Forest-fire watch and search teams need a light, fixed-wing surveillance drone. They want to watch a valley by day and by night from one base, with live pictures in colour and in infrared. There is no runway. Two people carry the aircraft to a clearing in an ordinary estate car and launch it from the elastic catapult that they already own. It must come down on stony or scrubby ground without a run-out, and must also come down safely if its flight computer or its supply fails.

The crew must be able to make the propeller dead while the cameras and the radio stay on. Batteries are changed in the field, and worn or broken parts are replaced by the team.

This is a middle-priced working tool. Cost matters, but a lost aircraft costs more than a dear part. The maker is a small prototype and model shop. It lays up no composite laminates, and the bed on which it makes shells is 600 mm long.

| Target or limit | Value |
|---|---|
| Yearly volume | 60 |
| Wingspan | at most 3.0 m |
| Length | at most 1.8 m |
| Longest wing piece when packed | at most 1.1 m |
| Take-off mass | at most 7.5 kg |
| Camera payload | 0.15 kg |
| Flight time | 1.5 h |
| Top speed | 75 km/h |
| Picture link | 10 km |
| Camera view | horizon ahead to straight down, and to the horizon on both sides |
| Catapult pull on the aircraft | 250 N |
| Vertical speed at touchdown | at most 5 m/s |
| Weather | light rain |

**Design reasoning**

## What the clearing asks for

I work with these cases:

- Launch: 250 N forward on a hook under the nose.
- Flight: 4 g, which is about 70 N on each outer wing panel.
- Recovery: touchdown on stones. Stopping from 4.5 m/s at 35 g takes 4.5² / (2 × 343) = 30 mm of crush. An outer panel of about 0.6 kg then pulls down with 0.6 × 343 = 210 N.

A wing of 0.75 m² carries the limit of 7.5 kg down to 11.6 m/s, at a lift coefficient of 1.2.

## Layout

| Choice | Rejected | Why it loses | Chosen |
|---|---|---|---|
| Landing | on the belly | ½ × 7.5 × 11.6² = 500 J, and a run-out; at 5 m/s it is 94 J | parachute and crushable pad |
| Propeller | in the nose | it turns in front of the cameras | pusher behind the wing's trailing edge |
| Wing | two halves | 1.36 m each, over the 1.1 m limit | 980 mm centre, two outer panels |
| Tailplane | on the boom | only 76 mm above the pad's sole, in the scrub | on the fin, at 308 mm |
| Shells | laminates | the maker lays up none | thin nylon on ribs, with carbon tubes |

The camera ball leads, the battery sits behind it, and the parachute stands in the pylon behind the spar. The motor is 279 mm up, so its 305 mm propeller clears the tail cone by about 20 mm and one slim boom can pass below.

## Carrying the wing

The worst case is touchdown. At the panel joint, 210 N × 0.38 m = 80 N m. The joiner is a 15.875 × 1.6 mm tube in 7075, with a section modulus of 233 mm³. It sees 343 MPa and yields at about 115 N m. At the middle of the wing the lever is 0.87 m. The 20 × 16 mm centre spar would see 183 N m / 464 mm³ = 394 MPa from the outer panel alone if the skins carried nothing, so the bought tube needs a proof test.

The pylon's rear rib carries the wing down onto the rear frame. With 1.5 mm at its foot and 5 mm above, it would see an estimated 37 MPa at touchdown, against 42 MPa across the print layers: with a factor of only 1.14, one landing could leave a crack that lets the pylon go on a later flight. It is therefore half as thick again throughout, 2.25 and 7.5 mm. That leaves 37 / 1.5 = 25 MPa, and a factor of 1.7.

Nylon grows and carbon hardly does: 490 mm × 110 × 10⁻⁶ × 30 K = 1.6 mm. Each spar is therefore bonded in one place and slides through the other ribs.

## Getting the parachute out

A spring of 84 N when cocked and 14 N at the stop works over 120 mm: 49 N × 0.12 m = 5.9 J. It pushes a piston under the whole bag. The latch arm lies between the piston's steel tongue and the launcher floor, so neither bag nor door carries the spring. A trigger with its own cell cuts the throttle, has the controller brake the motor, and then opens the latch.

The line should leave at 25° or more. Seen from the hanger, the propeller's disc reaches atan(101 / 237) = 23°. That margin is small, so the blades fold once the motor stops. The hanger's eye is 8.5 mm behind the spar, over the estimated centre of gravity, so the aircraft hangs level.

## Looking around

The ball rolls 135° each way and tilts from 20° up to 115° down. With limited roll the harness can pass through the hollow shaft, and no slip ring is needed. Each axis has a 60 rpm gear motor and a 16:64 gear pair: 15 rpm, or 90°/s. Roll runs in two 15 × 24 × 5 bearings, tilt in two 8 × 12 × 3.5.

## Torque on each axis

Air loads are at 75 km/h (265 Pa), with a hinge coefficient of 0.3. For the tail the pressure is multiplied by 2.45 for the propeller's stream.

| Axis | Needed, N m | Rated / peak, N m |
|---|---|---|
| Roll, tilt | 0.05 in level flight, 0.18 at 4 g (0.15 kg, 31 mm off the axis), plus seal friction | 0.15 / 0.55 |
| Aileron | 0.21 | 0.4 / 0.75 |
| Elevator | 0.16 | 0.25 / 0.5 |
| Rudder | 0.06 | 0.25 / 0.5 |
| Parachute latch | 0.27, estimated | 0.3 / 0.6 |
| Propeller | 0.65 at 9,500 rpm, estimated | 0.65 / 0.9 |

The motor gives 0.0191 N m/A × 35 A = 0.67 N m. A 10 g blade with its centre at 70 mm pulls with about 690 N, so it swings on the ground shank of a shoulder screw, not on a thread.

## Energy

The pack holds 22.2 V × 14 Ah = 311 Wh. I budget 160 W for cruise. About 13 W goes to electronics. The rest, at 60% efficiency and 17 m/s, allows 5.2 N of drag. Flying for 1.5 h uses 240 Wh, or 77%.

## Making 60 a year

| Pieces | Material | Process and what it asks |
|---|---|---|
| Pod, wing, tail, hatches, ball shells | PA12 | powder printing, no moulds; ways out for powder; all within a 600 mm bed, the longer ailerons aslant |
| Launcher tube, floor, piston | PA12 | printed |
| Spars, boom | carbon fibre | bought tube |
| Frames, battery floor, tray | plywood | laser cut |
| Nose ring, wing saddle, motor plate | aluminium 6061 | laser cut; ring and saddle tapped |
| Yoke, camera cradle; propeller hub | aluminium 6061; 7075 | milled |
| Roll flange; shaft and tilt stubs | aluminium 6061; 7075 | turned; shaft and one stub hobbed |
| Wing joiners | aluminium 7075 | bent tube, hard anodised against the carbon |
| Hook, hanger; skid | stainless 304; spring steel 301 | laser cut; skid also bent |
| Belly pad | foam | moulded |
| Gaskets | foam | cut flat |

Prints vary by about 0.15 mm + 0.15%. Over the 485 mm between the end pins of the pod's seam, two halves can differ by 1.41 × 0.88 = 1.24 mm. Only the front pin has a round socket; the other four run in slots.

Cameras, radios, autopilot, motors, servos, bearings, battery and parachute are bought.

## Leads, assembly and service

Nothing electric is in the pod when its halves are bonded. Frames, floor, saddle and nose ring go into the right half, the left half closes it, and then come boom, tail cone, pad and fin. The motor follows with its leads. The launcher is cocked on the bench and lowered in from above. From then on only the latch holds the spring, under the faces of those who work over it. Before release it needs a safety pin that blocks the piston from the bench on, and that keeps the arming plug out until it is pulled. This need is missed. The pin must stay in while the launcher goes down through the saddle with 0.3 mm around it, and must then be drawn from outside with the wing on. Still to be worked out are its way through the skin, its reach to the arming socket, and what takes the spring's 84 N and the jerk if the latch lets go. Power board and avionics shelf go in through an opening in the right side. Its cover carries the motor controller, and the leads have loops so that it can be drawn out. Tail leads run in the boom; aileron leads run through the wing ribs to keyed plugs. The pack lifts out through the deck hatch. The propeller goes on last, and only then the arming plug.

## Check against the brief

| Target | Verdict |
|---|---|
| Volume, 60 a year | not shown: only the pad needs a mould, but the printer's hours for 60 sets have to be worked out |
| Span, length | met: 2.72 m, 1.63 m |
| Packed wing pieces | met: 0.98 m centre, about 1.0 m outer with joiner |
| Mass | to be weighed: 6.5 kg design mass, but a piece-by-piece estimate gives 6.9 kg, only 8% under the limit |
| Payload | met: 0.15 kg; at 4 g it asks for more than the turret's rated torque, but for only a third of the peak |
| Flight time | to be tested: holds if cruise takes 160 W |
| Speed | to be tested: the propeller's pitch speed is 0.203 m × 158/s = 32 m/s |
| Link | to be tested |
| View | met: 20° up to 115° down, 135° of roll each way |
| Catapult | to be tested: the hook's two M3 screws need a proof pull |
| Touchdown | open: the canopy's rating gives 4.5 m/s at 7 kg, 4.7 m/s at 7.5 kg, but air 12% thinner makes that 5 m/s; the buyer must name the highest site |
| Stony ground | no run-out, but at 4.7 m/s and 35 g the pad must crush by 32 of its 46 mm: its foam has to be chosen by drop tests |
| Estate car | to be tried: pod, boom and fin stay one piece of 1.63 m |
| Battery change | met: the 132 × 68 mm pack passes the hatch's 145 × 76 mm opening |
| Repair by the team | missed for the pad: it takes every landing but is bonded on, and needs a fixing that can be undone |
| Rain | to be tested: gaskets and shaft seals; the launcher drains |
| Dead propeller, live electronics | met: a separate arming plug |
| Descent after a failure | to be tested: the trigger has its own cell |
| Middle price | not costed |

These are the weak spots, and I accept all but the skid and the empty shot:

- The tail skid works at an estimated 1,280 MPa. Full-hard 301 may yield from 965 MPa, so a harder temper must be specified or the leaf redrawn for less stress.
- The launcher must never be fired without its bag or a dummy of equal mass, or the piston breaks and the pieces could hit someone's face. A label on the side of the launcher's tube, in sight on the bench, must say so and give the dummy's mass, 260 g. A label alone doesn't stop an empty shot: that takes the safety pin, and with it comes the label's second line, that the pin stays in until bag or dummy is loaded.
- The difference in length between the pod halves shows at the rear, by up to about 1.4 mm, and is filled or eased by hand.
- The turret has no brake; only its gearing holds it.

The model doesn't have the launcher's safety pin or its label yet.

design.py (build123d, millimetres) builds the pieces and their assembly, and ends with product, the parts list, where each made piece names the folder of its shop programs. Its other words: bodies: what moves as one, the first standing still; joins: how the copies of a body hold; joints: a tree, each at 0 in the pose drawn; stops: copies that meet at the end of a range; loops: pins that close a linkage; couples: gears, screws, belts and cables; springs: their two ends; cables: drawn only; order: each copy with the way it comes from, and how far; show: about six seconds of the product at work; yearly: how many are made in a year; spec: the ratings, loads, sizes and flows of such a product; drives: what moves each axis; tools: tool points with their payload; balances: it walks, flies, swims or balances. Part 1 of 5:

FILE: design.py
import functools
import math
from bisect import bisect
from itertools import accumulate

from build123d import *


# RemoEye-006. x runs aft from the nose, y to the right wing, z up from the underside of the belly pad.

# Pod and pylon
POD_WALL = 1.2
NOSE_X, POD_END, CONE_END = 124.5, 700, 852
TURRET_Z, DECK_Z, WING_Z, BOOM_Z = 147, 202, 304, 76
# x, half width, keel, crown, height of the widest line, fullness above and below it
POD = [(NOSE_X, 55, 92, DECK_Z, TURRET_Z, 2, 2), (136, 56.5, 75, DECK_Z, 144, 2.1, 2.2), (152, 59, 61, DECK_Z, 139, 2.3, 2.6), (178, 62, 52, DECK_Z, 133, 2.6, 3.3),
       (225, 64.5, 51, DECK_Z, 127, 3.1, 4), (280, 65, 51, DECK_Z, 126, 3.2, 4), (340, 65, 51, DECK_Z, 126, 3.1, 4), (430, 65, 51, DECK_Z, 122, 2.7, 4),
       (510, 62, 51, 194, 114, 2.3, 3.8), (575, 52, 50, 168, 97, 2, 3.2), (635, 39, 48, 126, 81, 1.9, 2.5), (700, 28, 50, 105, 77, 2, 2.1),
       (770, 22, 55, 101, 78, 2, 2), (810, 17.5, 60, 96, 78, 2, 2), (CONE_END, 12.5, 63.5, 88.5, BOOM_Z, 2, 2)]
# z, leading edge, trailing edge, half thickness
PYLON = [(60, 380, 645, 25), (110, 356, 670, 31), (150, 347, 647, 35), (205, 345, 632, 35), (230, 348, 637, 35), (255, 351, 645, 35), (277, 353, 648, 36), (310, 347, 648, 38), (350, 347, 648, 38)]
BLEND = [(330, 18), (370, 28), (450, 50), (560, 50), (640, 34), (700, 20)]  # x, width of the blend between pod and pylon
GIRTH = [(124, 250), (450, 250), (560, 215), (640, 150), (852, 150)]  # x, the part of a frame's girth that lies on the pod
# The skin's frames spread like a fountain: x at the keel, then x and z of the point that each one aims at
FRAMES = [(NOSE_X, NOSE_X, 202), (133, 133, 202), (146, 145, 202), (165, 162, 202), (190, 185, 202), (220, 213, 202), (250, 241, 202), (278, 267, 202), (302, 290, 202),
          (322, 309, 202), (337, 323, 202), (349, 334, 205), (359, 342, 212), (368, 346, 224), (377, 349, 239), (386, 352, 257), (396, 353, 278), (407, 349, 299),
          (419, 351, 320), (433, 373, 336), (451, 412, 340), (472, 462, 340), (494, 516, 340), (514, 566, 340), (532, 607, 338), (546, 636, 326), (557, 647, 304),
          (567, 648, 279), (576, 645, 255), (585, 638, 232), (594, 633, 209), (603, 636, 187), (613, 644, 166), (624, 655, 146), (637, 669, 128), (654, 687, 113),
          (676, 709, 105), (703, 734, 103), (735, 760, 101), (770, 786, 100), (802, 811, 96), (829, 833, 92), (CONE_END, CONE_END, 88)]
# x, half width, underside, fullness of the underside
NACELLE = [(560, 24, 250, 2), (585, 29, 243, 2), (610, 31.5, 233, 1.9), (632, 32, 229, 1.7), (645, 32, 241, 1.9), (657, 32, 247, 2)]
RIM_X, RIM_HALF, RIM_Z = (188, 628), 53, 46
PAD = [(RIM_Z, 191, 622, 50.5), (42.5, 192, 620, 50.2), (32, 208, 596, 48), (16, 228, 560, 43.5), (6, 241, 534, 39), (1.5, 252, 517, 34), (0, 266, 502, 27)]  # z, front, back, half width
PAD_POCKETS, PAD_POCKET_DEPTH, DRAINS = [(250, 326), (338, 418), (430, 510)], 30, (236, 332, 424, 545)
CONE_LAP, LAP_PLAY = 15, 0.15  # the tail cone is bonded over a spigot of the pod
SCOOP_X, SCOOP_Y, SCOOP_Z, SCOOP_HALF, SCOOP_OUT, SCOOP_RAKE = 517, 35.5, 255, 17, 10, 0.8
GRILLE_RIM, GRILLE_BAR, GRILLE_PITCH = 1, 1, 10
STATIC_X, STATIC_Z, VENT_X, VENT_Z, VENT_D = 440, 172, 443, 284, 4  # a static port in each side of the pod, and a vent in each side of the pylon
HOOK = [(127, 77), (131, 68), (141, 56), (148, 51), (158, 50), (158, 53.5), (150, 55), (145, 61), (148, 65), (166, 65), (166, 74), (146, 86), (138, 86)]
HOOK_BOLTS, HOOK_T = [(146, 79), (160, 70.5)], 3.04
PITOT_D, PITOT_WALL, PITOT_BEND, PITOT_TIP, PITOT_X, PITOT_Z, PITOT_FOOT = 4, 1, 8, 105, 151, 216, 193

# Frames and bays
PLY = 3
RING_X, RING_T, RING_D, RING_BORE, RING_LUG = 129, 4.76, 106, 92, 9
RING_PLAY, RING_LEAD = 0.25, 0.6  # room for glue at each face of the nose ring, and the lead-in on the lips of its groove
KEY_W, KEY_PLAY, RING_KEY_Y, FRAME_KEY_Y, FRAME_KEY_Z = 6, 0.1, 50.5, 47, 100  # keys in the pod's sides set the nose ring and the rear frame level
SEAM_PINS, SEAM_PIN = [(141, 197.5), (322, 51.5), (357.5, 288), (600, 52), (625.5, 195)], (3, 3.5)  # x and z; size
# Two prints differ in size, so only the socket by the nose ring is round. The others are slots along the pod; the last is narrow, and sets the halves level
SEAM_RUN, SEAM_CLOSE, SEAM_FREE = 3, 0.25, 1.2
SEAM_SOCKETS = [(0, SEAM_CLOSE), *[(SEAM_RUN, SEAM_FREE)] * 3, (SEAM_RUN, SEAM_CLOSE)]  # for each pin, the run of its slot and the play across it
MAIN_X, REAR_X, RIB_T = 352, 527, 1.5
FLOOR_Z, SIDE_RIB_Z, LONGERON_Z, WEB_Z = 58, 80, 164, 225
FLOOR_RIBS, SIDE_RIBS, BELLY_RIB = (196, 246, 300, 346), (205, 250, 295), (438, 72)
REAR_FRAME, REAR_GAP = [(38, 57), (51, 72), (53, 125), (44, 156)], (29, 100)  # y, z; it is open at the top, for the launcher and the leads
SHOULDER_T, SHOULDER_Z = (2.25, 7.5), (110, 140)  # the rear rib thickens between these heights, and carries the pylon down onto the rear frame
SEAT_T, SADDLE_T, SEAM = 2, 6.35, 5
SADDLE = [(408, 24), (430, 30), (462, 33.5), (520, 33.5), (560, 30.5), (595, 24.5)]  # x, y
BAFFLE_X, LEAD_WAY = 508, (574, 606, 12)  # the wall that turns the cooling air aft; the way for the motor's and the wing's leads through the web under it
NAVIGATOR, NAVIGATOR_X, PEDESTAL_H, NAVIGATOR_PLAY = (22, 22, 9), 391, 10, 2.5
WING_BOLTS = [(x, y) for x in (420, 580) for y in (-20, 20)]
WING_PLUG_X = 580
BATTERY, BATTERY_X, BATTERY_PLAY, BATTERY_SOCKET, BATTERY_LOOP = (132, 68, 92), 246, 0.4, (-50, -14), (20, 36, 16)
STRAPS, STRAP_W, STRAP_T = (220, 272), 20, 1.2
STOP_Y, STOP_TOP, STOP_SHELVES, STOP_REACH = 22, 115, (80, 106), 16
GLAND_Y, GLAND_Z, GLAND_T, GLAND_WINDOW = -1, 175, 2, (48, 10)
GLAND = {"pitot": (-19, 5.5), "turret": (-13, 2.5), "radio": (-8.5, 2.5), "minus": (-2.5, 4.5), "plus": (4.5, 4.5), "radio data": (11, 2), "turret data": (17, 2)}  # y and size of each cable or hose that leaves the battery's room

# Equipment bay, behind a cover in the right side
BAY_X, BAY_Z, BAY_Y, BAY_LEDGE = (360, 517), (66, 162), 49, (12, 8)  # the cover's well; its ledge at the ends, and above and below
BAY_SCREWS = [(x, z) for x in (BAY_X[0] + BAY_LEDGE[0] / 2, BAY_X[1] - BAY_LEDGE[0] / 2) for z in (90, 138)]
POWER_BOARD, POWER_X, POWER_Y, POWER_Z, POWER_HOLES = (92, 76), 428, -48, 114, [(u, v) for u in (-42, 42) for v in (-34, 34)]
POWER_PLUGS = {"battery": (22, 28), "motor": (-22, 28), "autopilot": (36, 14), "servos": (-8, -32.5), "turret": (15, -32.5), "radio": (31, -32.5)}
XT60_PITCH, XT60_L, XT60_CUP = 7.2, (16, 8), (4.3, 4)  # XT60: the lengths of the male and the female body, and the solder cups
RAILS, SHELF_Y, SHELF_Z, SHELF_T, SHELF_SCREW_Z = (377, 500), (-22, 40), 84, 2, 80  # the avionics shelf slides in on two ribs
TRAY_X, TRAY_Y, TRAY_T, ISOLATOR_H = (400, 498), 12, 2, 8
ISOLATORS = [(x, TRAY_Y + y) for x in (TRAY_X[0] + 6, TRAY_X[1] - 6) for y in (-15, 15)]
AUTOPILOT_X, AUTOPILOT_PITCH = 459, 30.5  # 30.5 square flight controller pattern
CONTROLLER, CONTROLLER_FINS, CONTROLLER_AT = (60, 30, 10), (42, 26, 8), (432, 61, 112)  # the motor controller's fins stand through the cover, in the wind
CONTROLLER_SCREWS = [(u, v) for u in (-26, 26) for v in (-12, 12)]
ARMING_X, ARMING_Y, ARMING_Z = 440, 58, 141

# Deck hatch, with what it carries
HATCH_X, HATCH_HALF, HATCH_Z, HATCH_OPENING = (160, 335), 44, 187, (177, 322, 38)
GASKET_T, GASKET_GAP = 3, 2
HATCH_SCREWS = [(x, y) for x in (170, 328) for y in (-16, 16)]
SINK_X, SINK_Z, SINK_L, SINK_H, SINK_BASE, SINK_SLOT, SINK_FIN, SINK_SLOTS = 244, DECK_Z + 0.5, 98, 11.5, 4, 4.763, 1.6, 5
SINK_CHAMFER = 4  # across the fins, at both ends
SINK_W = SINK_SLOTS * SINK_SLOT + (SINK_SLOTS + 1) * SINK_FIN
SINK_SCREWS = [(x, side * 2 * (SINK_SLOT + SINK_FIN)) for x in (-34, 34) for side in (-1, 1)]
RADIO, RADIO_Z = (78, 44, 14), SINK_Z - 2.5
AERIAL_X, AERIAL_THREAD = 183, 12  # the long SMA bulkhead leaves 6.7 of thread for its plug

# Parachute launcher. It stands in the pylon behind the spar, and throws the bag up through a door in the wing
LAUNCHER_X, LAUNCHER_Z, LAUNCHER_LIP, LAUNCHER_FLOOR, LAUNCHER_PLAY = 514, 161, (335, 323.5), 3.5, 0.4  # the lip's height in front and behind
LAUNCHER, WELL, DOOR, CHUTE = (96, 55, 14), (100, 59, 3), (105, 79, 5), (92, 51, 12)  # length, width and corner of the tube, of its well in the wing, of the door and of the bag
LAUNCHER_SCREWS = [(LAUNCHER_X + u, y) for u in (-46.5, 46.5) for y in (-26, 26)]
CHANNEL_OUT, CHANNEL_HALF, FOOT_HALF, FOOT_H = 6, 6.5, 11, 8  # a channel at each end of the tube takes a lug of the pusher; the floor is screwed to their feet
FOOT_SCREWS = [(LAUNCHER_X + side * (LAUNCHER[0] + CHANNEL_OUT) / 2, y) for side in (-1, 1) for y in (-8, 8)]
PUSHER_Z, PUSHER_T, LUG_Z, BUFFER, STROKE, OVERTRAVEL = 201, 2, (165, 171), (5, 7.6, 10), 120, 2  # the buffers are of 70 Shore A, and have room to bulge in the channels
BRACE_FOOT, LUG_ROOT = 8, (5, 14)  # behind each lug the skirt is thickened: depth, and height over the lug
CHUTE_H, CHUTE_TRAVEL = 122, 60
EJECTOR_D, EJECTOR_WIRE, EJECTOR_COILS, EJECTOR_FREE, EJECTOR_SPIGOT = 39, 2.3, 8.5, 182, 8  # 84 N when cocked and 14 N at the stop: 5.9 J, which give the bag 5.9 m/s
EJECTOR_L = PUSHER_Z - PUSHER_T - LAUNCHER_Z
LATCH_Y, LATCH_PAD, LATCH_SWING, TONGUE_X, TONGUE_T, TONGUE_HEAD = 7, 3.2, 80, (-8, 3.5), 1.9, (24, 3)  # the servo's arm lies as a cotter between the pusher's tongue and a pad under the floor
LATCH_PAD_X, LATCH_RAMP = (-5, 13), (5, 1)  # length and rise of the ramp that leads the arm back under the pad
LATCH_Z = LAUNCHER_Z - LAUNCHER_FLOOR - LATCH_PAD - 1
DOOR_T, DOOR_HINGE_Y, DOOR_HINGES, DOOR_SWING, DOOR_RIB_Y = 1.6, 41.2, (-32, 32), 180, -10
MAGNET, MAGNETS_X, MAGNET_Y, MAGNET_DEPTH = (6, 3), (502, 526), -34.7, 4.4  # the two pairs have opposite poles up, which spares the compass

# Turret. Its own x runs aft from the middle of the ball.
TURRET_X, ROLL_POSE, TILT_POSE = 53, -24, -41
ROLL_RANGE, TILT_RANGE = (-135, 135), (-115, 20)
BALL_R, BALL_FLAT, BALL_WALL, BEZEL_X, WINDOW_D, WINDOW_T = 53, 33.5, 1.5, -49, 30, 2
BEZEL_SEAM = (37, 0.8, 0.4)  # the ring round the window: size, width, depth
HOUSING_R, HOUSING_WALL, HOUSING_END, CHEEK_Y, CUP_X, CHEEK_RING = 55, 1.3, 70.5, 34.5, 35, (18, 0.8, 0.4)  # the ring round each pivot: size, width, depth
SEAL_W, SEAL_D, SEAL_CUP = 4.5, 18, (22, 25, 1)  # V-ring V-12A as fitted; its cup's barrel, flange and wall
GYRO, GYRO_X = (16, 14, 3.5), 18
MODULE, PINION_TEETH, WHEEL_TEETH, BACKLASH = 0.5, 16, 64, 0.04
CENTRES = MODULE * (PINION_TEETH + WHEEL_TEETH) / 2
PINION_W, PINION_OUT = 4, {"roll": 6.5, "tilt": 4.5}  # width, and how far out on the motor's shaft it sits
YOKE_X, YOKE_BAR, YOKE_Y, YOKE_H, YOKE_CORNER, YOKE_SLOT, YOKE_PILOT, YOKE_SCREW_Y, YOKE_TAP_DEPTH, STOP_R = (-32, 65), 5, (36, 40), 18, 8, 8.25, 12, 11.5, 8, 36
CRADLE_X, CRADLE_BAR, CRADLE_Y, CRADLE_H, CRADLE_CORNER = (-22, 27), 4, (21.5, 24), 18, 2.5
CAMERA_Y, CAMERA_SCREW_Z, CRADLE_SCREW_Y, CRADLE_BUSH, BALL_SCREW_Z = 7.1, 6, 17, 5, 46
FLANGE_D, FLANGE_T, FLANGE_PCD, FLANGE_BOSS, RETAINER_Y, RETAINER_T = 100, 4.5, 90, 28, 20, 0.91
ROLL_BEARING, ROLL_SPACER, TILT_BEARING = (15, 24, 5), 8, (8, 12, 3.5)  # 6802 and MF128
WHEEL_W, SHAFT_BORE, STUB_BORE = 4.4, 9, 4.5
STANDOFF_R, STANDOFF_ANGLES, STANDOFF_L, TURRET_BOARD_R, TURRET_BOARD_TOP, TURRET_BOARD_SLOT = 28, (50, 130, 230, 310), 25, 36, 24, 8
TURRET_PLUGS = {"supply": (0, -30), "data": (0, 30), "roll": (22, 13), "tilt": (22, -13), "cameras": (-19, 0)}
MOTOR_SCREW_PITCH = 9  # N20 gearbox face
STOP_ANGLE, STOP_LEAD, STOP_PIN, TILT_STOP = ROLL_RANGE[1] + 7, 8, (3, 8), (32, 5)
REAMED_TIGHT, BEARING_TIGHT = 0.02, 0.01

# Motor and propeller
MOTOR_Z, NACELLE_R, COWL_X, COWL_SCREW_X = 279, 32, 657, 662
COWL = [(0, 32), (11, 32), (21, 30), (28, 25), (31, 18)]  # along, radius
PLATE_X, PLATE_T, PLATE_SCREW, PLATE_VENT_R, MOTOR_PCD = 637, 3.04, 17, 13.3, 25
BYPASS_Y, BYPASS_Z, BYPASS = 26.5, 25.5, (6, 20)  # slots beside and under the motor plate
HUB_X, HUB, HUB_CORNER, HUB_SLOT, PIVOT_R, PIVOT_X, ROOT_R = 691, (52, 15, 12), 2, 8.3, 20, 6.5, 5
PIVOT_D, PIVOT_PLAY, PIVOT_THREAD = 3, 0.02, (2.5, 5)  # each blade swings on the ground shank of a shoulder screw
PROP_D, PROP_PITCH, PROP_POSE, FOLD_POSE, FOLD_MOST = 305, 203, 126, 12, 90
BLADE = [(25, 7.5, 6.5), (40, 16, 4.5), (60, 23, 3.2), (85, 25, 2.6), (110, 22, 2), (135, 16, 1.5), (PROP_D / 2, 7, 1)]  # radius, chord, thickness

# Wing
WING_WALL, WING_RIB, EDGE_T = 0.85, 1, 1
# per cent of the chord, upper and lower side
CLARK_Y = [(0, 3.5, 3.5), (0.4, 4.55, 2.55), (1.25, 5.45, 1.93), (2.5, 6.5, 1.47), (5, 7.9, 0.93), (10, 9.6, 0.38), (15, 10.68, 0.11), (21, 11.4, 0), (30, 11.6, 0), (40, 11.3, 0),
           (50, 10.4, 0), (60, 9, 0), (70, 7.2, 0), (80, 5.1, 0), (90, 2.7, 0), (97, 0.85, 0), (100, 0, 0)]
WING_X, CHORD, CENTRE_HALF = 356, 300, 490
PANEL_L, TIP_X, TIP_CHORD, DIHEDRAL, TIP_LEAN, CAP_T = 860, 399, 228, 5, 31, 1.5
SPAR_X, SPAR_Z, CENTRE_SPAR_D, SPAR_D, SPAR_BORE, SPAR_GAP, PANEL_SPAR = 452, 14, 20, 18, 16, 5, (15, 780)
STRINGERS, STRINGER_H = (12, 22, 32, 42, 52, 62), 5  # per cent of the chord
SPIGOT_L, SPIGOT_X, SPIGOT_WALL, SOCKET_WALL, SPIGOT_PLAY = 12, 568, 1.1, 1.4, 0.15
JOINER_D, JOINER_WALL, JOINER_LEG, JOINER_BEND = 15.875, 1.6, 120, 200  # it yields at 115 N m, and a landing asks 80
JOINER_PIN, JOINER_PIN_S = (3, 24), 13
CENTRE_RIBS, ROOT_RIBS, TIP_RIBS = (95, 175, 255, 330, 402), (95, 190), (325, 407, 495, 585, 675, 765)
BOLT_SEAT, DOWEL_X, DOWEL_Z, PANEL_PLUG_X = 12, 600, 7.5, 515
LOCK_X, LOCK_SCREW_X, LOCK_Y, LOCK_T, LOCK_PIN, TONGUE = 429, 387, 415, 0.61, (5, 5.3), (14, 2.5, 7)  # tongue: width, underside, top
LOCK_PRELOAD, STROP_EYE, STROP_WELL = 0.3, 488, (14, 1.8, 4.5)  # the well's reach ahead of the spar and aft of it, and its half width at the spar and at the eye
HANGER, HANGER_T, HANGER_EYE, EYE_CHAMFER = (12.5, 13, 17), 3.04, (8.5, 12, 4), 0.7  # from the spar: its reach ahead and down, aft, and up; place and size of its eye
AILERON_X, AILERON_Z, AILERON_START, AILERON_GAP, AILERON_RANGE = 573, 9.7, 240, 2, (-20, 15)
AILERON_HINGES = (299, 422, 560, 700, 836)
LINK_S, SERVO_X, SERVO_Z = 388, 510, 7.2
COVER, COVER_T = (484, 552, 333, 404), 1.2  # x and span of the servo cover
COVER_SCREWS = [(x, s) for x in (COVER[0] + 4.5, COVER[1] - 4.5) for s in (COVER[2] + 4.5, COVER[3] - 4.5)]
TIP_BOSS = (12, 0.6)  # on each tip cap, in line with the spar
PANEL_JOINT, NEST = 285, 26  # an outer panel is two bonded pieces, and an aileron lies aslant in the printer

# Hinges and linkages
WIRE_D, KNUCKLE_L, HINGE_GAP = 1.5, 8, 1.1
END_PLAY, END_FLOAT, HINGE_REACH = 0.4, 2.5, 14  # one station locates each surface and the others float, since prints differ in length; half the length of the boss behind a station
LOCATING = {"aileron": 1, "rudder": 1, "elevator": 3, "door": 0}  # which station that is: the one by the horn
ARM_R, HORN_H, HORN_TAB, HORN_L, HORN_T, HORN_AFT = 12, 7, 3, 16, 2, 5
SERVO_LUGS = [(-11, -10), (26, -10), (7.5, -40.5)]  # thin wing servo, 30 x 10 case
SMALL_LUGS = (-8.5, 20)  # micro servo, 23.5 x 8 case

# Tail
BOOM_D, BOOM_BORE, BOOM_END = 22, 20, 1490
BOOM_KEY, BOOM_KEY_L = 3, 10  # a slot across each end of the boom sets the tail level with the wing
DIPOLE, DIPOLE_X, DIPOLE_RIB = (4, 160), 1482, 150  # the command aerial, inside the fin's leading edge
SLEEVE = [(1370, 11.95), (1386, 12.6), (1590, 12.6), (1616, 11), (1623, 8.5), (1625, 4)]  # x, radius
FIN = [(80, 1401, 1626, 20), (310, 1473, 1615, 14.5)]  # z, leading edge, trailing edge, thickness
FIN_TOP, SADDLE_Z, SADDLE_X, FIN_HEEL = 302, 294, (1506, 1554), (1620, 282.5)
FIN_FILLET = [(85, 1371), (89, 1384), (93, 1393), (99, 1401), (107, 1407), (119, 1414.5)]  # z, x
RUDDER_X, RUDDER_Z, RUDDER_RANGE, RUDDER_HINGES = 1582, 97, (-25, 25), (112, 178, 268)
FIN_PLATE, FIN_PLATE_Y = (1476, 1546, 108, 220), 9.6  # x and z of the servo plate
FIN_PLATE_SCREWS = [(x, z) for x in (FIN_PLATE[0] + 4, FIN_PLATE[1] - 4) for z in (FIN_PLATE[2] + 4, FIN_PLATE[3] - 4)]
RUDDER_SERVO, ELEVATOR_SERVO, ELEVATOR_ARM, ELEVATOR_HORN_Y = (1515, 4.4, 163), (1516, 198), 24, 17.5
TAIL_Z, TAIL_THICK, TAIL_WALL = 308.5, 0.085, 1
TAIL = [(0, 1472, 1612), (100, 1474, 1599), (200, 1479, 1585), (235, 1486, 1580), (260, 1506, 1576), (276, 1538, 1574)]  # y, leading and trailing edge
TAIL_SECTIONS = (0, 35, 70, 100, 130, 155, 180, 202, 222, 242, 257, 268, 276)
ELEVATOR_X, ELEVATOR_RANGE, ELEVATOR_HINGES, ELEVATOR_HORN_AFT = 1556, (-20, 20), (-195, -110, -30, 30, 110, 195), 15
TAIL_SCREWS, TAIL_DOWEL_X, TAIL_SEAT = (1495, 1545), 1520, 312
TAIL_RIBS, TAIL_SLOTS = (0, 70, 150), [(3, 13), (50, 66), (74, 90), (130, 146), (154, 170), (211, 220)]  # y of the ribs, and of the ways out for the powder
ELEVATOR_SLOTS, POWDER_SLOT = (-160, -70, 0, 70, 160), (20, 4)
# The skid is a leaf that tapers both ways from the ridge that it rocks on, and so springs all along. It stops the tail's fall, 3.8 J, in 18 at 400 N and 1280 MPa.
SKID_Z, SKID_T, SKID_BEND, SKID_X, SKID_LEGS, SKID_ANGLE = 61.5, 1.9, 8, 1374, (67.5, 49, 18), 31
SKID_SCREW_X, SKID_LIP_X, SKID_RIDGE_X, SKID_RIDGE, SKID_BOW = 1378, 1383, 1431, 3, 2.5
SKID_NOSE, SKID_W, SKID_TOE = 8, 30, 5

SUB, CUT_TO = Mode.SUBTRACT, Mode.INTERSECT
X, Y, Z = Vector(1, 0, 0), Vector(0, 1, 0), Vector(0, 0, 1)
ON_FLOOR = (Align.CENTER, Align.CENTER, Align.MIN)
UNDER_FLOOR = (Align.CENTER, Align.CENTER, Align.MAX)


# ---- Plain forms that the pieces are built from

def block(x0, x1, y0, y1, z0, z1, r=0, about=Axis.Z):
    """A box between those faces, its edges along one axis rounded."""
    (x0, x1), (y0, y1), (z0, z1) = sorted((x0, x1)), sorted((y0, y1)), sorted((z0, z1))
    box = Solid.make_box(x1 - x0, y1 - y0, z1 - z0, Plane((x0, y0, z0)))
    return box.fillet(r, box.edges().filter_by(about)) if r else box


def peg(start, way, d, length):
    return Solid.make_cylinder(d / 2, length, Plane(start, z_dir=way))


def oblong(start, way, d, length, run):
    """A peg drawn out along x, with that run between the centres of its ends."""
    if not run:
        return peg(start, way, d, length)
    with BuildPart() as body:
        with BuildSketch(Plane(start, x_dir=X, z_dir=way)):
            SlotCenterToCenter(run, d)
        extrude(amount=length)
    return body.solid()


def prism(points, reach):
    return Solid.extrude(Face(Wire.make_polygon(points)), reach)


def both_sides(half):
    """The outline of which these points are the right half."""
    return [*half, *((a, -b) for a, b in half[::-1])]


def spline(points, closed=False):
    return Edge.make_spline(points, periodic=closed, parameters=list(range(len(points) + closed)))


def facing(origin, way, x_dir=None):
    """The place of a part whose z axis points that way."""
    return Plane(origin, x_dir=x_dir, z_dir=way).location


def ring_of(radius, angles):
    return [(radius * math.cos(math.radians(a)), radius * math.sin(math.radians(a))) for a in angles]


def mirrored(left):
    with BuildPart() as right:
        add(left.mirror(Plane.XZ))
    return right.part


def nested(part, angle):
    with BuildPart() as aslant:
        add(part.rotate(Axis.Z, angle))
    return aslant.part


def turned(profile):
    """A body of revolution about z, from (radius, z) corners."""
    with BuildPart() as body:
        with BuildSketch(Plane.XZ):
            Polygon(*profile, align=None)
        revolve(axis=Axis.Z)
    return body.part


def read(rows, at):
    """The row at that station, on curves that pass through the given rows and never overshoot them."""
    at = min(max(at, rows[0][0]), rows[-1][0])
    k = min(bisect([r[0] for r in rows], at), len(rows) - 1) - 1
    rate = lambda j, i: (rows[j + 1][i] - rows[j][i]) / (rows[j + 1][0] - rows[j][0])
    mean = lambda p, q: 2 * p * q / (p + q) if p * q > 0 else 0
    h = rows[k + 1][0] - rows[k][0]
    t, out = (at - rows[k][0]) / h, []
    for i in range(1, len(rows[0])):
        p = mean(rate(k - 1, i), rate(k, i)) if k else rate(k, i)
        q = mean(rate(k, i), rate(k + 1, i)) if k < len(rows) - 2 else rate(k, i)
        out.append((1 + 2 * t) * (1 - t) ** 2 * rows[k][i] + t * (1 - t) ** 2 * h * p + t * t * (3 - 2 * t) * rows[k + 1][i] + t * t * (t - 1) * h * q)
    return out


def oval(angle, fullness):
    """A point of the unit oval: fullness 2 is a circle, 4 nearly a square."""
    c, s = math.cos(angle), math.sin(angle)
    size = (abs(c) ** fullness + abs(s) ** fullness) ** (1 / fullness)
    return c / size, s / size


# ---- The skin of pod and pylon

def oval_gap(u, v, a, b, n):
    """How far the point u, v lies outside an oval with half axes a, b and fullness n."""
    p, q = abs(u) / a, abs(v) / b
    size = (p ** n + q ** n) ** (1 / n)
    p, q = (p / size, q / size) if size > 1 else (p, (1 - p ** n) ** (1 / n))
    return (size - 1) / math.hypot(p ** (n - 1) / a, q ** (n - 1) / b)


def skin_gap(x, y, z):
    """How far a point lies outside the pod and its pylon, which are blended into one skin."""
    half, keel, crown, mid, above, below = read(POD, x)
    pod = oval_gap(z - mid, y, crown - mid, half, above) if z > mid else oval_gap(z - mid, y, mid - keel, half, below)
    front, back, thick = read(PYLON, z)
    widest = front + 0.42 * (back - front)
    pylon = oval_gap(x - widest, y, widest - front if x < widest else back - widest, thick, 2)
    pylon += max(z - WING_Z, 0) ** 3 / 2000 + max(110 - z, 0) ** 2 / 40  # it closes above the wing seat, and fades out in the pod
    blend = read(BLEND, x)[0]
    return min(pod, pylon) - max(blend - abs(pod - pylon), 0) ** 3 / (6 * blend ** 2)


def crossing(inside, outside, gap):
    for _ in range(22):
        middle = (inside + outside) / 2
        inside, outside = (middle, outside) if gap(middle) < 0 else (inside, middle)
    return inside


@functools.cache
def pod_frame(keel_x, aim_x, aim_z, count=28):
    """Points and outward normals round the left half of one frame, from keel to crown."""
    spot = lambda t, y=0: Vector(keel_x + (aim_x - keel_x) * t * t, -y, 50 + (aim_z - 50) * t * (1.4 - 0.4 * t))
    gap = lambda t, y=0: skin_gap(*spot(t, y))
    t0, t1 = (crossing(0.5, end, gap) for end in (-0.5, 1.5))
    fine = [spot(t, crossing(0, 80, lambda y: gap(t, y))) for t in (t0 + (t1 - t0) * (1 - math.cos(k * math.pi / 120)) / 2 for k in range(121))]
    run = [0, *accumulate((b - a).length for a, b in zip(fine, fine[1:]))]
    low, out = (run[-1] ** -8 + read(GIRTH, keel_x)[0] ** -8) ** (-1 / 8), []
    for k in range(count + 1):
        f = k / count
        up = max(f - 0.56, 0) / 0.44
        s = low * (0.85 * math.sin(f * math.pi / 2) + 0.15 * f) + (run[-1] - low) * up * up * (2.4 - 1.4 * up)
        i = min(bisect(run, s), len(run) - 1) - 1
        p = fine[i] + (fine[i + 1] - fine[i]) * ((s - run[i]) / (run[i + 1] - run[i]))
        p = p if 0 < k < count else Vector(p.X, 0, p.Z)
        q = Vector(min(max(p.X, NOSE_X + 0.2), CONE_END - 0.2), p.Y, p.Z)
        out.append((p, Vector(*(skin_gap(*(q + d * 0.2)) - skin_gap(*(q - d * 0.2)) for d in (X, Y, Z))).normalized()))
    return out


@functools.cache
def pod_loft(wall=0.0):
    """Pod, pylon and tail cone as one smooth solid; with a wall, the room inside it."""
    frames = []
    for row in FRAMES:
        square = row in (FRAMES[0], FRAMES[-1])
        left = [p - (Vector(0, n.Y, n.Z) / (1 - n.X ** 2) if square else n) * wall for p, n in pod_frame(*row)]
        points = left + [Vector(p.X, -p.Y, p.Z) for p in left[-2:0:-1]]
        frames.append(Wire([spline(points[-3:] + points[:-3], closed=True)]))
    return Solid.make_loft(frames)


def nacelle_loft(wall=0.0):
    sections = []
    for k in range(21):
        x = NACELLE[0][0] + (COWL_X - NACELLE[0][0]) * k / 20
        half, under, fullness = read(NACELLE, x)
        keel_wall = wall * min(1.5, 1 + (20 - k) / 6)
        corners = [oval(a, 2 if math.sin(a) > 0 else fullness) for a in (j * math.pi / 10 for j in range(20))]
        sections.append(Wire([spline([(x, u * (half - wall), MOTOR_Z + v * (half - wall if v > 0 else MOTOR_Z - under - keel_wall)) for u, v in corners], closed=True)]))
    return Solid.make_loft(sections)


def boat(z, front, back, half):
    """The plan of the belly pad and its rim: full at the bow, finer at the stern."""
    corners = [oval(a, 2.4 if math.cos(a) > 0 else 3.6) for a in (k * math.pi / 16 + 0.5 * math.pi for k in range(32))]
    return Wire([spline([((front + back + u * (back - front)) / 2, v * half, z) for u, v in corners], closed=True)])


def rim(wall=0.0):
    return Solid.extrude(Face(boat(RIM_Z + wall, RIM_X[0] + wall, RIM_X[1] - wall, RIM_HALF - wall)), Z * 30)


def mouth(x, out, half, root):
    """The D of the air scoop on its raked plane, with its straight side root outside the pylon."""
    spot = lambda d, z: Vector(x + d * SCOOP_RAKE, -SCOOP_Y - d, SCOOP_Z + z)
    bow = [spot(root + (out - root) * math.sin(a), half * math.cos(a)) for a in (k * math.pi / 8 for k in range(9))]
    return Wire([spline(bow), Edge.make_line(bow[-1], bow[0])])


def scoop(wall=0.0):
    rows = [(4 * bool(wall), SCOOP_OUT + 1.8, SCOOP_HALF + 6), (14, SCOOP_OUT + 1, SCOOP_HALF + 5), (30, SCOOP_OUT - 3.5, SCOOP_HALF + 2), (48, -1, SCOOP_HALF - 3), (62, -7, 8)]
    return Solid.make_loft([mouth(SCOOP_X + x, out - wall * 1.1, half - wall * 1.1, -11 - wall) for x, out, half in rows])


def bay_box(grow, floor):
    return block(BAY_X[0] - grow, BAY_X[1] + grow, floor, 80, BAY_Z[0] - grow, BAY_Z[1] + grow, 12 + grow, Axis.Y)


def launcher_plan(size, grow, z0, z1):
    """An upright prism of that length, width and corner, on the launcher's axis."""
    x, y = size[0] / 2 + grow, size[1] / 2 + grow
    return block(LAUNCHER_X - x, LAUNCHER_X + x, -y, y, z0, z1, size[2] + grow)


def channels(half, grow, z0, z1):
    return launcher_plan((LAUNCHER[0] + 2 * CHANNEL_OUT, 2 * half, 2), grow, z0, z1)


def launcher_way(grow, z0, z1):
    """What the launcher needs to be lowered in."""
    return launcher_plan(LAUNCHER, grow, z0, z1).fuse(channels(FOOT_HALF, grow, z0, z1))


def hatch_box(grow, floor):
    return block(HATCH_X[0] - grow, HATCH_X[1] + grow, -HATCH_HALF - grow, HATCH_HALF + grow, floor, 215, 14 + grow)


def hatch_opening():
    front, back, half = HATCH_OPENING
    return block(front, back, -half, half, HATCH_Z - 12, HATCH_Z + 5, 4)


def seam_flange():
    """The face on which the halves are bonded, along keel and crown."""
    inward = [[p - n * SEAM for p, n in (pod_frame(*row)[end] for row in FRAMES)] for end in (0, -1)]
    middle = prism([(p.X, -5, p.Z) for p in inward[0] + inward[1][::-1]], Y * 10)
    return block(HATCH_X[0] + 12, POD_END - 1, -POD_WALL, 2, 40, 284).cut(middle, block(0, MAIN_X + PLY + 0.7, -5, 5, 150, 197.2), block(0, 335, -5, 5, 150, 400), block(600, 999, -5, 5, WEB_Z - 0.7, 400))


def skin_y(x, z, off=0.0):
    """The half width of the pod there, or of a surface so far outside it."""
    return crossing(0, 80, lambda y: skin_gap(x, y, z) - off)


STATIC_BARB = round(skin_y(STATIC_X, STATIC_Z)) - 10  # where the static port's hose goes on


def battery_stop(way):
    """A bracket at one corner of the pack: a face with a lead-in, on two shelves that reach the skin and guide the pack's side."""
    end, side = BATTERY_X + way * (BATTERY[0] / 2 + BATTERY_PLAY), BATTERY[1] / 2 + BATTERY_PLAY
    face = [(0, FLOOR_Z + PLY + 0.5), (RIB_T, FLOOR_Z + PLY + 0.5), (RIB_T, STOP_TOP - 6), (RIB_T + 2, STOP_TOP), (2, STOP_TOP), (0, STOP_TOP - 6)]
    shelf = [(-STOP_REACH, 80), (-STOP_REACH, 55), (-8, side), (0.5, side), (0.5, STOP_Y), (RIB_T, STOP_Y), (STOP_REACH, 55), (STOP_REACH, 80)]
    return [prism([(end + way * u, -STOP_Y, z) for u, z in face], Y * -60), *(prism([(end + way * u, -y, z) for u, y in shelf], Z * RIB_T) for z in STOP_SHELVES)]


def pod_ribs():
    """What stands inside the skin: bulkheads, ring ribs, ledges and bosses."""
    across = lambda x0, x1, z0, z1: block(x0, x1, -80, 80, z0, z1)
    plan = lambda half: prism([(x, y, 0) for x, y in both_sides(half)], Z * 999)
    rear_opening = [*((max(z, 62), y - 5) for y, z in REAR_FRAME), (180, 30), (WEB_Z, 24)]
    rear_rib = [(0, 40), (SHOULDER_T[0], 40), (SHOULDER_T[0], SHOULDER_Z[0]), (SHOULDER_T[1], SHOULDER_Z[1]), (SHOULDER_T[1], WEB_Z - 1), (0, WEB_Z - 1)]
    ribs = [across(NOSE_X - 2, RING_X + RING_T + 2.5, 60, 210), across(POD_END - 2, CONE_END + 2, 30, 130), peg((POD_END - 14, 0, BOOM_Z), X, BOOM_D + 3, 13),
            across(PLATE_X - 7, PLATE_X, MOTOR_Z - NACELLE_R - 0.5, 310), across(340, COWL_X + 1, WING_Z - SEAT_T, 360), hatch_box(POD_WALL, HATCH_Z - 1.6),
            across(BATTERY_X - BATTERY[0] / 2 - BATTERY_PLAY - RIB_T, BATTERY_X - BATTERY[0] / 2 - BATTERY_PLAY, 40, 76), *battery_stop(-1), *battery_stop(1),
            across(BAFFLE_X, BAFFLE_X + POD_WALL, WEB_Z - 0.5, WING_Z - SEAT_T - SADDLE_T - 0.3).cut(block(0, 999, -20, 20, 0, 400)),
            block(REAR_X, REAR_X + PLY + 0.5, -80, -FRAME_KEY_Y - KEY_PLAY, FRAME_KEY_Z - KEY_W / 2 + KEY_PLAY, FRAME_KEY_Z + KEY_W / 2 - KEY_PLAY),
            across(MAIN_X + PLY, MAIN_X + PLY + RIB_T, 40, 198).cut(block(0, 999, -48, 48, 66, 184, 22, Axis.X)),
            prism([(REAR_X + PLY + u, -80, z) for u, z in rear_rib], Y * 160).cut(prism([(0, y, z) for z, y in both_sides(rear_opening)], X * 999)),
            across(MAIN_X + PLY + 0.5, REAR_X + PLY + 0.5, LONGERON_Z - RIB_T, LONGERON_Z).cut(plan([(340, 52), (480, 50), (540, 39)])),
            across(340, 660, WEB_Z - RIB_T, WEB_Z).cut(plan([(362, 6), (420, 22), (450, 22)])),  # this web steadies the launcher, and is the floor of the cooling air's way
            across(HATCH_X[1], MAIN_X + PLY + RIB_T, 198 - RIB_T, 198), seam_flange(),  # with the main frame, this web shuts the battery's room off
            peg((PITOT_X, 0, PITOT_FOOT + 2), Z, PITOT_D + 4, 12), peg((STATIC_X, -STATIC_BARB, STATIC_Z), -Y, PITOT_D, 20)]
    ribs += [oblong((x, 1, z), -Y, SEAM_PIN[0] + 5, SEAM_PIN[1] + 3, run) for (x, z), (run, _) in zip(SEAM_PINS, SEAM_SOCKETS)]
    ribs += [across(x, x + RIB_T, 40, FLOOR_Z) for x in FLOOR_RIBS]
    ribs += [across(x, x + RIB_T, SIDE_RIB_Z, HATCH_Z - 2).cut(block(0, 999, -55, 55, 62, 196, 36, Axis.X)) for x in SIDE_RIBS]
    ribs += [across(x - RIB_T / 2, x + RIB_T / 2, 40, top).cut(block(0, 999, -32, 32, 54, top - 6, 5, Axis.X)) for x, top in (BELLY_RIB, *((x, SHELF_Z) for x in RAILS))]
    ribs += [block(x - 4, x + 4, y - 4, y + 4, HATCH_Z - 6.5, HATCH_Z, 3) for x, y in HATCH_SCREWS]
    return ribs


@functools.cache
def pod_half():
    """The left half with all that both halves have in common, as a body and the room inside it."""
    left = block(0, 999, -99, 0, 0, 400)
    body = (pod_loft() & block(0, POD_END, -99, 0, 0, WING_Z)).fuse(nacelle_loft() & block(0, 999, -99, 0, 0, WING_Z), rim() & left, scoop())
    room = (pod_loft(POD_WALL) & left).fuse(nacelle_loft(POD_WALL) & left, rim(POD_WALL) & left, scoop(POD_WALL))
    for rib in pod_ribs():
        room = room.cut(rib)
    return body, room


def ring_groove():
    """The nose ring's groove, between the bores of its front and rear lip."""
    front, rear, bottom = FLANGE_D / 2 + 0.2, FLANGE_PCD / 2 + 4, RING_D / 2 + 0.15
    a, b = -RING_PLAY, RING_T + RING_PLAY
    section = [(0, -6), (front, -6), (front, a - RING_LEAD), (front + RING_LEAD, a), (bottom, a), (bottom, b), (rear + RING_LEAD, b), (rear, b + RING_LEAD), (rear, b + 4), (0, b + 4)]
    key = block(RING_X - 1, 999, -80, -RING_KEY_Y - KEY_PLAY, TURRET_Z - KEY_W / 2 + KEY_PLAY, TURRET_Z + KEY_W / 2 - KEY_PLAY)
    return turned(section).moved(facing((RING_X, 0, TURRET_Z), X, Y)).cut(key)


def pod_cuts():
    """Seats, openings and holes that both halves have in common, on the left."""
    narrow, long = (size / 2 for size in BYPASS)
    cuts = [ring_groove(), hatch_box(0, HATCH_Z), hatch_opening(), peg((PITOT_X, 0, PITOT_FOOT), Z, PITOT_D + 0.2, 20),
            launcher_way(0.5, LAUNCHER_Z - 5, 310), launcher_plan(WELL, 0.8, WING_Z - SEAT_T - 0.5, 310), block(*LEAD_WAY[:2], -LEAD_WAY[2], LEAD_WAY[2], WEB_Z - 3, WEB_Z + 1, 5),
            block(WING_PLUG_X - 8.2, WING_PLUG_X + 8.2, -4.2, 4.2, WING_Z - 3, 310),
            peg((POD_END - 20, 0, BOOM_Z), X, BOOM_D + 0.2, 30), peg((PLATE_X - 8, 0, MOTOR_Z), X, 39, 9), block(127, 148.5, -HOOK_T / 2 - 0.15, 5, 55, 87),
            block(PLATE_X - 8, PLATE_X + 1, -BYPASS_Y - narrow, -BYPASS_Y + narrow, MOTOR_Z - long, MOTOR_Z + long, 2.5, Axis.X),
            block(PLATE_X - 8, PLATE_X + 1, -long, long, MOTOR_Z - BYPASS_Z - narrow, MOTOR_Z - BYPASS_Z + narrow, 2.5, Axis.X),
            peg((STATIC_X, 1 - STATIC_BARB, STATIC_Z), -Y, PITOT_D - 2 * PITOT_WALL, 20), peg((VENT_X, -25, VENT_Z), -Y, VENT_D, 20),
            block(NAVIGATOR_X - 7, NAVIGATOR_X + 7, -7, 7, WING_Z - 3, WING_Z + PEDESTAL_H + 1, 2),
            Solid.extrude(Face(mouth(SCOOP_X - 1, SCOOP_OUT, SCOOP_HALF, 0)), X * 6), peg((COWL_SCREW_X, -35, MOTOR_Z), Y, 1.8, 10)]
    cuts += [peg((x, y, HATCH_Z - 5.5), Z, 4, 6) for x, y in HATCH_SCREWS if y < 0]
    cuts += [peg((x, y, WING_Z - 3), Z, 6.6, 4) for x, y in WING_BOLTS if y < 0]
    cuts += [peg((PLATE_X - 8, -PLATE_SCREW, MOTOR_Z + z), X, 4, 8) for z in (-PLATE_SCREW, PLATE_SCREW)]
    cuts += [peg((x, -30, RIM_Z - 1), Z, 3, 3) for x in DRAINS]  # drains, into the channels of the pad
    return cuts


def cowl_lug():
    return block(COWL_X - 9, COWL_SCREW_X + 4, -40, -26, MOTOR_Z - 4, MOTOR_Z + 4) & peg((600, 0, MOTOR_Z), X, 2 * (NACELLE_R - POD_WALL - 0.1), 99).fuse(peg((600, 0, MOTOR_Z), X, 2 * NACELLE_R - 1, COWL_X - 601))


def cone_spigot():
    outside = POD_WALL + LAP_PLAY
    return (pod_loft(outside) & block(POD_END - 1, POD_END + CONE_LAP, -99, 0, 0, 200)).cut(pod_loft(outside + POD_WALL))


@functools.cache
def pod_shell():
    body, room = pod_half()
    with BuildPart() as shell:
        add(body)
        add(room, mode=SUB)
        add([cowl_lug(), cone_spigot()])
        add(block(NAVIGATOR_X - 9, NAVIGATOR_X + 9, -9, 9, WING_Z - 1, WING_Z + PEDESTAL_H, 3) & block(0, 999, -99, 0, 0, 400))  # it lifts the satellite receiver above the spar's shadow
        for cut in pod_cuts():
            add(cut, mode=SUB)
    return shell.part

def make_left_pod_half():
    with BuildPart() as half:
        add(pod_shell())
        add(prism([(x, -HOOK_T / 2, z) for x, z in [(133, 87), (133, 81.4), (140.5, 71), (152, 62), (166, 56.5), (166, 75), (147, 87)]], Y * -8))  # boss for the launch hook
        add([peg((x, 0, z), -Y, 4, 8) for x, z in HOOK_BOLTS], mode=SUB)
        posts = [peg((POWER_X + u, POWER_Y, POWER_Z + v), -Y, 8, 20) for u, v in POWER_HOLES]
        webs = [block(POWER_X + u - RIB_T / 2, POWER_X + u + RIB_T / 2, -80, POWER_Y - 7, POWER_Z + v, LONGERON_Z - 0.5) for u, v in POWER_HOLES if v < 0]
        add(pod_loft(POD_WALL / 2) & posts[0].fuse(*posts[1:], *webs))  # they carry the power board
        add([peg((POWER_X + u, POWER_Y, POWER_Z + v), -Y, 4, 6.5) for u, v in POWER_HOLES], mode=SUB)
        edge, top = SHELF_Y[0] - 0.3, SHELF_Z + SHELF_T + 0.3
        hook = [(edge - 3, SHELF_Z - 3), (edge, SHELF_Z - 3), (edge, top), (edge + 3, top), (edge + 4.5, top + 1), (edge + 4.5, top + 2), (edge - 3, top + 2)]
        add([prism([(x - 3, y, z) for y, z in hook], X * 6) for x in RAILS])  # the shelf's far edge slides under these
        add([make_dowel(SEAM_PIN[0], SEAM_PIN[1] + 1).moved(facing((x, -1, z), Y)) for x, z in SEAM_PINS])
    return half.part


def make_right_pod_half():
    (x0, x1), (z0, z1), (end, side) = BAY_X, BAY_Z, BAY_LEDGE
    with BuildPart() as half:
        add(pod_shell().mirror(Plane.XZ))
        add(pod_loft(POD_WALL / 2) & bay_box(POD_WALL, BAY_Y - 1.6))  # the equipment bay's well
        add([block(x - 4, x + 4, BAY_Y - 6.5, BAY_Y - 1, z - 4, z + 4, 3, Axis.Y) for x, z in BAY_SCREWS])
        add([block(x - 4, x + 4, SHELF_Y[1] - 7, SHELF_Y[1], 2 * SHELF_SCREW_Z - SHELF_Z, SHELF_Z) for x in RAILS])
        add([bay_box(0, BAY_Y), block(x0 + end, x1 - end, SHELF_Y[1], 80, z0 + side, z1 - side, 4, Axis.Y)], mode=SUB)
        add([peg((x, BAY_Y, z), -Y, 4, 5.5) for x, z in BAY_SCREWS] + [peg((x, SHELF_Y[1], SHELF_SCREW_Z), -Y, 4, 5.5) for x in RAILS], mode=SUB)
        add([oblong((x, 0, z), Y, SEAM_PIN[0] + play, SEAM_PIN[1] + 0.5, run) for (x, z), (run, play) in zip(SEAM_PINS, SEAM_SOCKETS)], mode=SUB)
    return half.part


def make_tail_cone():
    """Its tip slides on the boom, since nylon and carbon don't shrink alike."""
    with BuildPart() as cone:
        add(pod_loft() & block(POD_END, 999, -99, 99, 0, 200))
        add(pod_loft(POD_WALL) & block(POD_END - 5, CONE_END - 22, -99, 99, 0, 200), mode=SUB)
        add(peg((POD_END + 9, 0, BOOM_Z), X, BOOM_D + 0.4, 200), mode=SUB)
    return cone.part


def make_deck_hatch():
    floor = HATCH_Z + GASKET_GAP
    with BuildPart() as hatch:
        add(pod_loft() & hatch_box(-0.5, floor))
        bosses = [peg((x, y, floor - 2), Z, 9.4, 20) for x, y in HATCH_SCREWS] + [block(SINK_X - 42, SINK_X + 42, -23, 23, RADIO_Z, 210), peg((AERIAL_X, 0, RADIO_Z - 1), Z, 13, 9)]
        add((pod_loft(POD_WALL) & hatch_box(-2.7, floor - 1)).cut(*bosses), mode=SUB)
        add([block(SINK_X - SINK_L / 2, SINK_X + SINK_L / 2, -SINK_W / 2, SINK_W / 2, DECK_Z - 1, SINK_Z, 3), peg((AERIAL_X, 0, DECK_Z - 1), Z, 11, 1.5)])  # flat seats
        add([peg((x, y, HATCH_Z), Z, 6, GASKET_GAP + 1) for x, y in HATCH_SCREWS])  # stops, which limit the gasket's squeeze
        add([block(SINK_X - 26, SINK_X + 26, -13, 13, 190, 210), peg((AERIAL_X, 0, 190), Z, 6.5, 20)], mode=SUB)  # 6.5 for an SMA bulkhead
        add([peg((SINK_X + x, y, 190), Z, 3.4, 20) for x, y in SINK_SCREWS] + [peg((x, y, HATCH_Z - 1), Z, 3.4, 9) for x, y in HATCH_SCREWS], mode=SUB)
        add([peg((x, y, HATCH_Z + 4), Z, 6.6, 20) for x, y in HATCH_SCREWS], mode=SUB)
    return hatch.part


def make_hatch_gasket():
    front, back, half = HATCH_OPENING
    with BuildPart() as gasket:
        with BuildSketch():
            with Locations((sum(HATCH_X) / 2, 0)):
                RectangleRounded(HATCH_X[1] - HATCH_X[0] - 1, 2 * HATCH_HALF - 1, 13.5)
            with Locations(((front + back) / 2, 0)):
                RectangleRounded(back - front + 1, 2 * half + 1, 4.5, mode=SUB)
            with Locations(*HATCH_SCREWS):
                Circle(3.3, mode=SUB)
        extrude(amount=GASKET_T)
    return gasket.part


# ---- Equipment bay

def make_bay_cover():
    """It carries the motor controller and the arming socket."""
    floor, (cx, cy, cz) = BAY_Y + GASKET_GAP, CONTROLLER_AT
    about_controller = lambda size, grow, y: block(cx - size[0] / 2 - grow, cx + size[0] / 2 + grow, y, 80, cz - size[1] / 2 - grow, cz + size[1] / 2 + grow, 1, Axis.Y)
    arming = lambda grow: block(ARMING_X - 19 - grow, ARMING_X + 19 + grow, ARMING_Y - 4 * grow, 80, ARMING_Z - 9.5 - grow, ARMING_Z + 9.5 + grow, 3 + grow, Axis.Y)
    bosses = [peg((x, floor - 2, z), Y, 9.4, 20) for x, z in BAY_SCREWS] + [about_controller(CONTROLLER, 1, cy), arming(POD_WALL)]
    with BuildPart() as cover:
        add(pod_loft() & bay_box(-0.5, floor))
        add((pod_loft(POD_WALL) & bay_box(-2.7, floor - 1)).cut(*bosses), mode=SUB)
        add([peg((x, BAY_Y, z), Y, 6, GASKET_GAP + 1) for x, z in BAY_SCREWS])  # stops, which limit the gasket's squeeze
        add([about_controller(CONTROLLER_FINS, 0.3, floor), arming(0), block(ARMING_X - 8.2, ARMING_X + 8.2, floor, 80, ARMING_Z - 4.4, ARMING_Z + 4.4)], mode=SUB)
        for x, y, z in [*((x, BAY_Y + 4, z) for x, z in BAY_SCREWS), *((cx + u, cy + 2, cz + v) for u, v in CONTROLLER_SCREWS)]:
            add([peg((x, y, z), -Y, 3.4, 5), peg((x, y, z), Y, 6.6, 20)], mode=SUB)
        add([peg((ARMING_X + x, floor, ARMING_Z), Y, 1.8, 12) for x in (-12.5, 12.5)], mode=SUB)
    return cover.part


def make_bay_gasket():
    (x0, x1), (z0, z1), (end, side) = BAY_X, BAY_Z, BAY_LEDGE
    with BuildPart() as gasket:
        with BuildSketch():
            with Locations(((x0 + x1) / 2, (z0 + z1) / 2)):
                RectangleRounded(x1 - x0 - 1, z1 - z0 - 1, 11.5)
                RectangleRounded(x1 - x0 - 2 * end + 1, z1 - z0 - 2 * side + 1, 4.5, mode=SUB)
            with Locations(*BAY_SCREWS):
                Circle(3.3, mode=SUB)
        extrude(amount=GASKET_T)
    return gasket.part


def make_avionics_shelf():
    """A drawer, with a lip to pull it by and two ears for its screws."""
    (x0, x1), (far, near), top = (RAILS[0] - 3.5, RAILS[1] + 3.5), SHELF_Y, SHELF_Z + SHELF_T
    with BuildPart() as shelf:
        add(block(x0, x1, far, near + SHELF_T, SHELF_Z, top))
        chamfer(shelf.edges().filter_by(Axis.X).group_by(Axis.Y)[0], 0.5)
        add([block(x0, x1, near, near + SHELF_T, SHELF_Z, top + 5), block(x0 + 10, x1 - 10, far + 0.5, far + 2, SHELF_Z, top + 4)])
        add([block(x - 3.5, x + 3.5, near, near + SHELF_T, SHELF_SCREW_Z - 3.5, top + 4, 3, Axis.Y) for x in RAILS])
        add(block(TRAY_X[0] + 14, TRAY_X[1] - 14, far + 10, near - 8, SHELF_Z, top, 8), mode=SUB)
        add([peg((x, y, SHELF_Z), Z, 3.4, SHELF_T) for x, y in ISOLATORS] + [peg((x, near, SHELF_SCREW_Z), Y, 3.4, SHELF_T) for x in RAILS], mode=SUB)
    return shelf.part


# ---- Parachute launcher

def make_launcher_tube():
    """It hangs from the wing saddle by its flange, and reaches up to the door."""
    front, back = (LAUNCHER_X + side * LAUNCHER[0] / 2 for side in (-1, 1))
    under_lip = prism([(x, -40, z) for x, z in ((front - 1, 0), (front - 1, LAUNCHER_LIP[0]), (back + 1, LAUNCHER_LIP[1]), (back + 1, 0))], Y * 80)
    with BuildPart() as tube:
        add(launcher_plan(LAUNCHER, 0, LAUNCHER_Z, 350) & under_lip)
        add([launcher_plan(WELL, 0.5, WING_Z - SEAT_T, WING_Z), channels(CHANNEL_HALF, 0, LAUNCHER_Z, WING_Z), channels(FOOT_HALF, 0, LAUNCHER_Z, LAUNCHER_Z + FOOT_H)])
        add([launcher_plan(LAUNCHER, -POD_WALL, 0, 400), channels(CHANNEL_HALF, -POD_WALL, 0, LUG_Z[1] + BUFFER[2] + STROKE)], mode=SUB)  # the channels' ends stop the pusher
        add(block(LAUNCHER_X - 30, LAUNCHER_X + 30, -40, 40, LAUNCHER_Z + 8, PUSHER_Z - 14, 6, Axis.Y), mode=SUB)  # air comes in here as the pusher rises
        add(block(front - 1, front + 3, -STROP_WELL[2], STROP_WELL[2], PUSHER_Z + CHUTE_H + 2, 350, 2.5, Axis.X), mode=SUB)  # the strop comes in here
        add([peg((x, y, WING_Z), -Z, 3.4, SEAT_T) for x, y in LAUNCHER_SCREWS] + [peg((x, y, LAUNCHER_Z), Z, 1.8, FOOT_H - 1) for x, y in FOOT_SCREWS], mode=SUB)
    return tube.part


def spring_seat(z, way):
    """A tapered spigot inside the spring's end coil, with a beam across it."""
    r, at = EJECTOR_D / 2 - EJECTOR_WIRE - 0.2, (LAUNCHER_X, 0, z)
    return Solid.make_cone(r, r - 0.6, EJECTOR_SPIGOT, Plane(at, z_dir=way)).cut(peg(at, way, 2 * r - 3.6, EJECTOR_SPIGOT).cut(block(0, 999, -3.5, 3.5, 0, 400)))


def make_launcher_floor():
    """The spring stands on it, and the latch servo hangs under it."""
    under, top, face = LAUNCHER_Z - LAUNCHER_FLOOR, LAUNCHER_Z + EJECTOR_SPIGOT, LATCH_Y - 0.75
    lugs = [(LAUNCHER_X + u, LATCH_Z + v) for u, v in SERVO_LUGS]
    x0, x1, slot = lugs[0][0] - 4, lugs[1][0] + 4, TONGUE_T / 2 + 0.35
    key = channels(CHANNEL_HALF, -POD_WALL - 0.2, LAUNCHER_Z, LAUNCHER_Z + 1.5).cut(launcher_plan(LAUNCHER, -POD_WALL, 0, 400))
    (pad0, pad1), (run, rise), sole = LATCH_PAD_X, LATCH_RAMP, under - LATCH_PAD
    with BuildPart() as floor:
        add(launcher_way(0, under, LAUNCHER_Z))
        add([spring_seat(LAUNCHER_Z, Z), key])
        add(prism([(LAUNCHER_X + u, -9, z) for u, z in ((pad0, under), (pad0, sole), (pad1 - run, sole), (pad1, sole + rise), (pad1, under))], Y * (9 - slot)))  # the pad
        add(block(x0, x1, face - 3, face, lugs[2][1] - 3.5, under).cut(block(LAUNCHER_X - 7.8, LAUNCHER_X + 22.8, 0, 20, LATCH_Z - 37.3, under)))
        add([prism([(x, face - 1, under), (x, -10, under), (x, face - 3, LATCH_Z - 24), (x, face - 1, LATCH_Z - 24)], X * POD_WALL) for x in (x0, x1 - POD_WALL)])  # gussets
        add([peg((x, face, z), -Y, 5, 5.5) for x, z in lugs])
        funnel = both_sides([(LATCH_Z, slot), (top - 2, slot), (top, slot + 1.2)])
        add(prism([(LAUNCHER_X + TONGUE_X[0] - 0.5, y, z) for z, y in funnel], X * (TONGUE_X[1] - TONGUE_X[0] + 1)), mode=SUB)
        add([peg((x1 + 7, y, under), Z, 6, LAUNCHER_FLOOR) for y in (-16, 16)], mode=SUB)  # rain leaves here, behind the rear frame
        add([peg((x, face, z), -Y, 1.8, 6) for x, z in lugs] + [peg((x, y, under), Z, 2.5, LAUNCHER_FLOOR) for x, y in FOOT_SCREWS], mode=SUB)
    return floor.part


def make_pusher():
    """A piston under the whole bag, guided by its skirt."""
    play, under, skirt = -POD_WALL - LAUNCHER_PLAY, PUSHER_Z - PUSHER_T, LAUNCHER_Z + OVERTRAVEL
    near, far = EJECTOR_D / 2 + 1.5, LAUNCHER[0] / 2 + play - 0.5
    lug_half, root = CHANNEL_HALF + play, ((far, LUG_Z[1] + LUG_ROOT[1]), (far, LUG_Z[0]), (far - LUG_ROOT[0], LUG_Z[0]), (far - LUG_ROOT[0], LUG_Z[1]))
    with BuildPart() as pusher:
        add(launcher_plan(LAUNCHER, play, skirt, PUSHER_Z))
        chamfer(pusher.edges().group_by(Axis.Z)[-1], 0.5)
        add(channels(CHANNEL_HALF, play, *LUG_Z))
        add(launcher_plan(LAUNCHER, play - POD_WALL, 0, under), mode=SUB)
        add(spring_seat(under, -Z))
        add([prism([(LAUNCHER_X + side * u, -0.8, z) for u, z in ((near, under), (far, under), (far, LUG_Z[0]), (far - BRACE_FOOT, LUG_Z[0]))], Y * 1.6) for side in (-1, 1)])  # they brace the lugs
        add([prism([(LAUNCHER_X + side * u, -lug_half, z) for u, z in root], Y * 2 * lug_half) for side in (-1, 1)])
        for u0, u1, depth in ((*TONGUE_X, 20), (-TONGUE_HEAD[0] / 2, TONGUE_HEAD[0] / 2, TONGUE_HEAD[1])):
            add(block(LAUNCHER_X + u0 - 0.15, LAUNCHER_X + u1 + 0.15, -TONGUE_T / 2 - 0.15, TONGUE_T / 2 + 0.15, PUSHER_Z - depth, PUSHER_Z), mode=SUB)
    return pusher.part
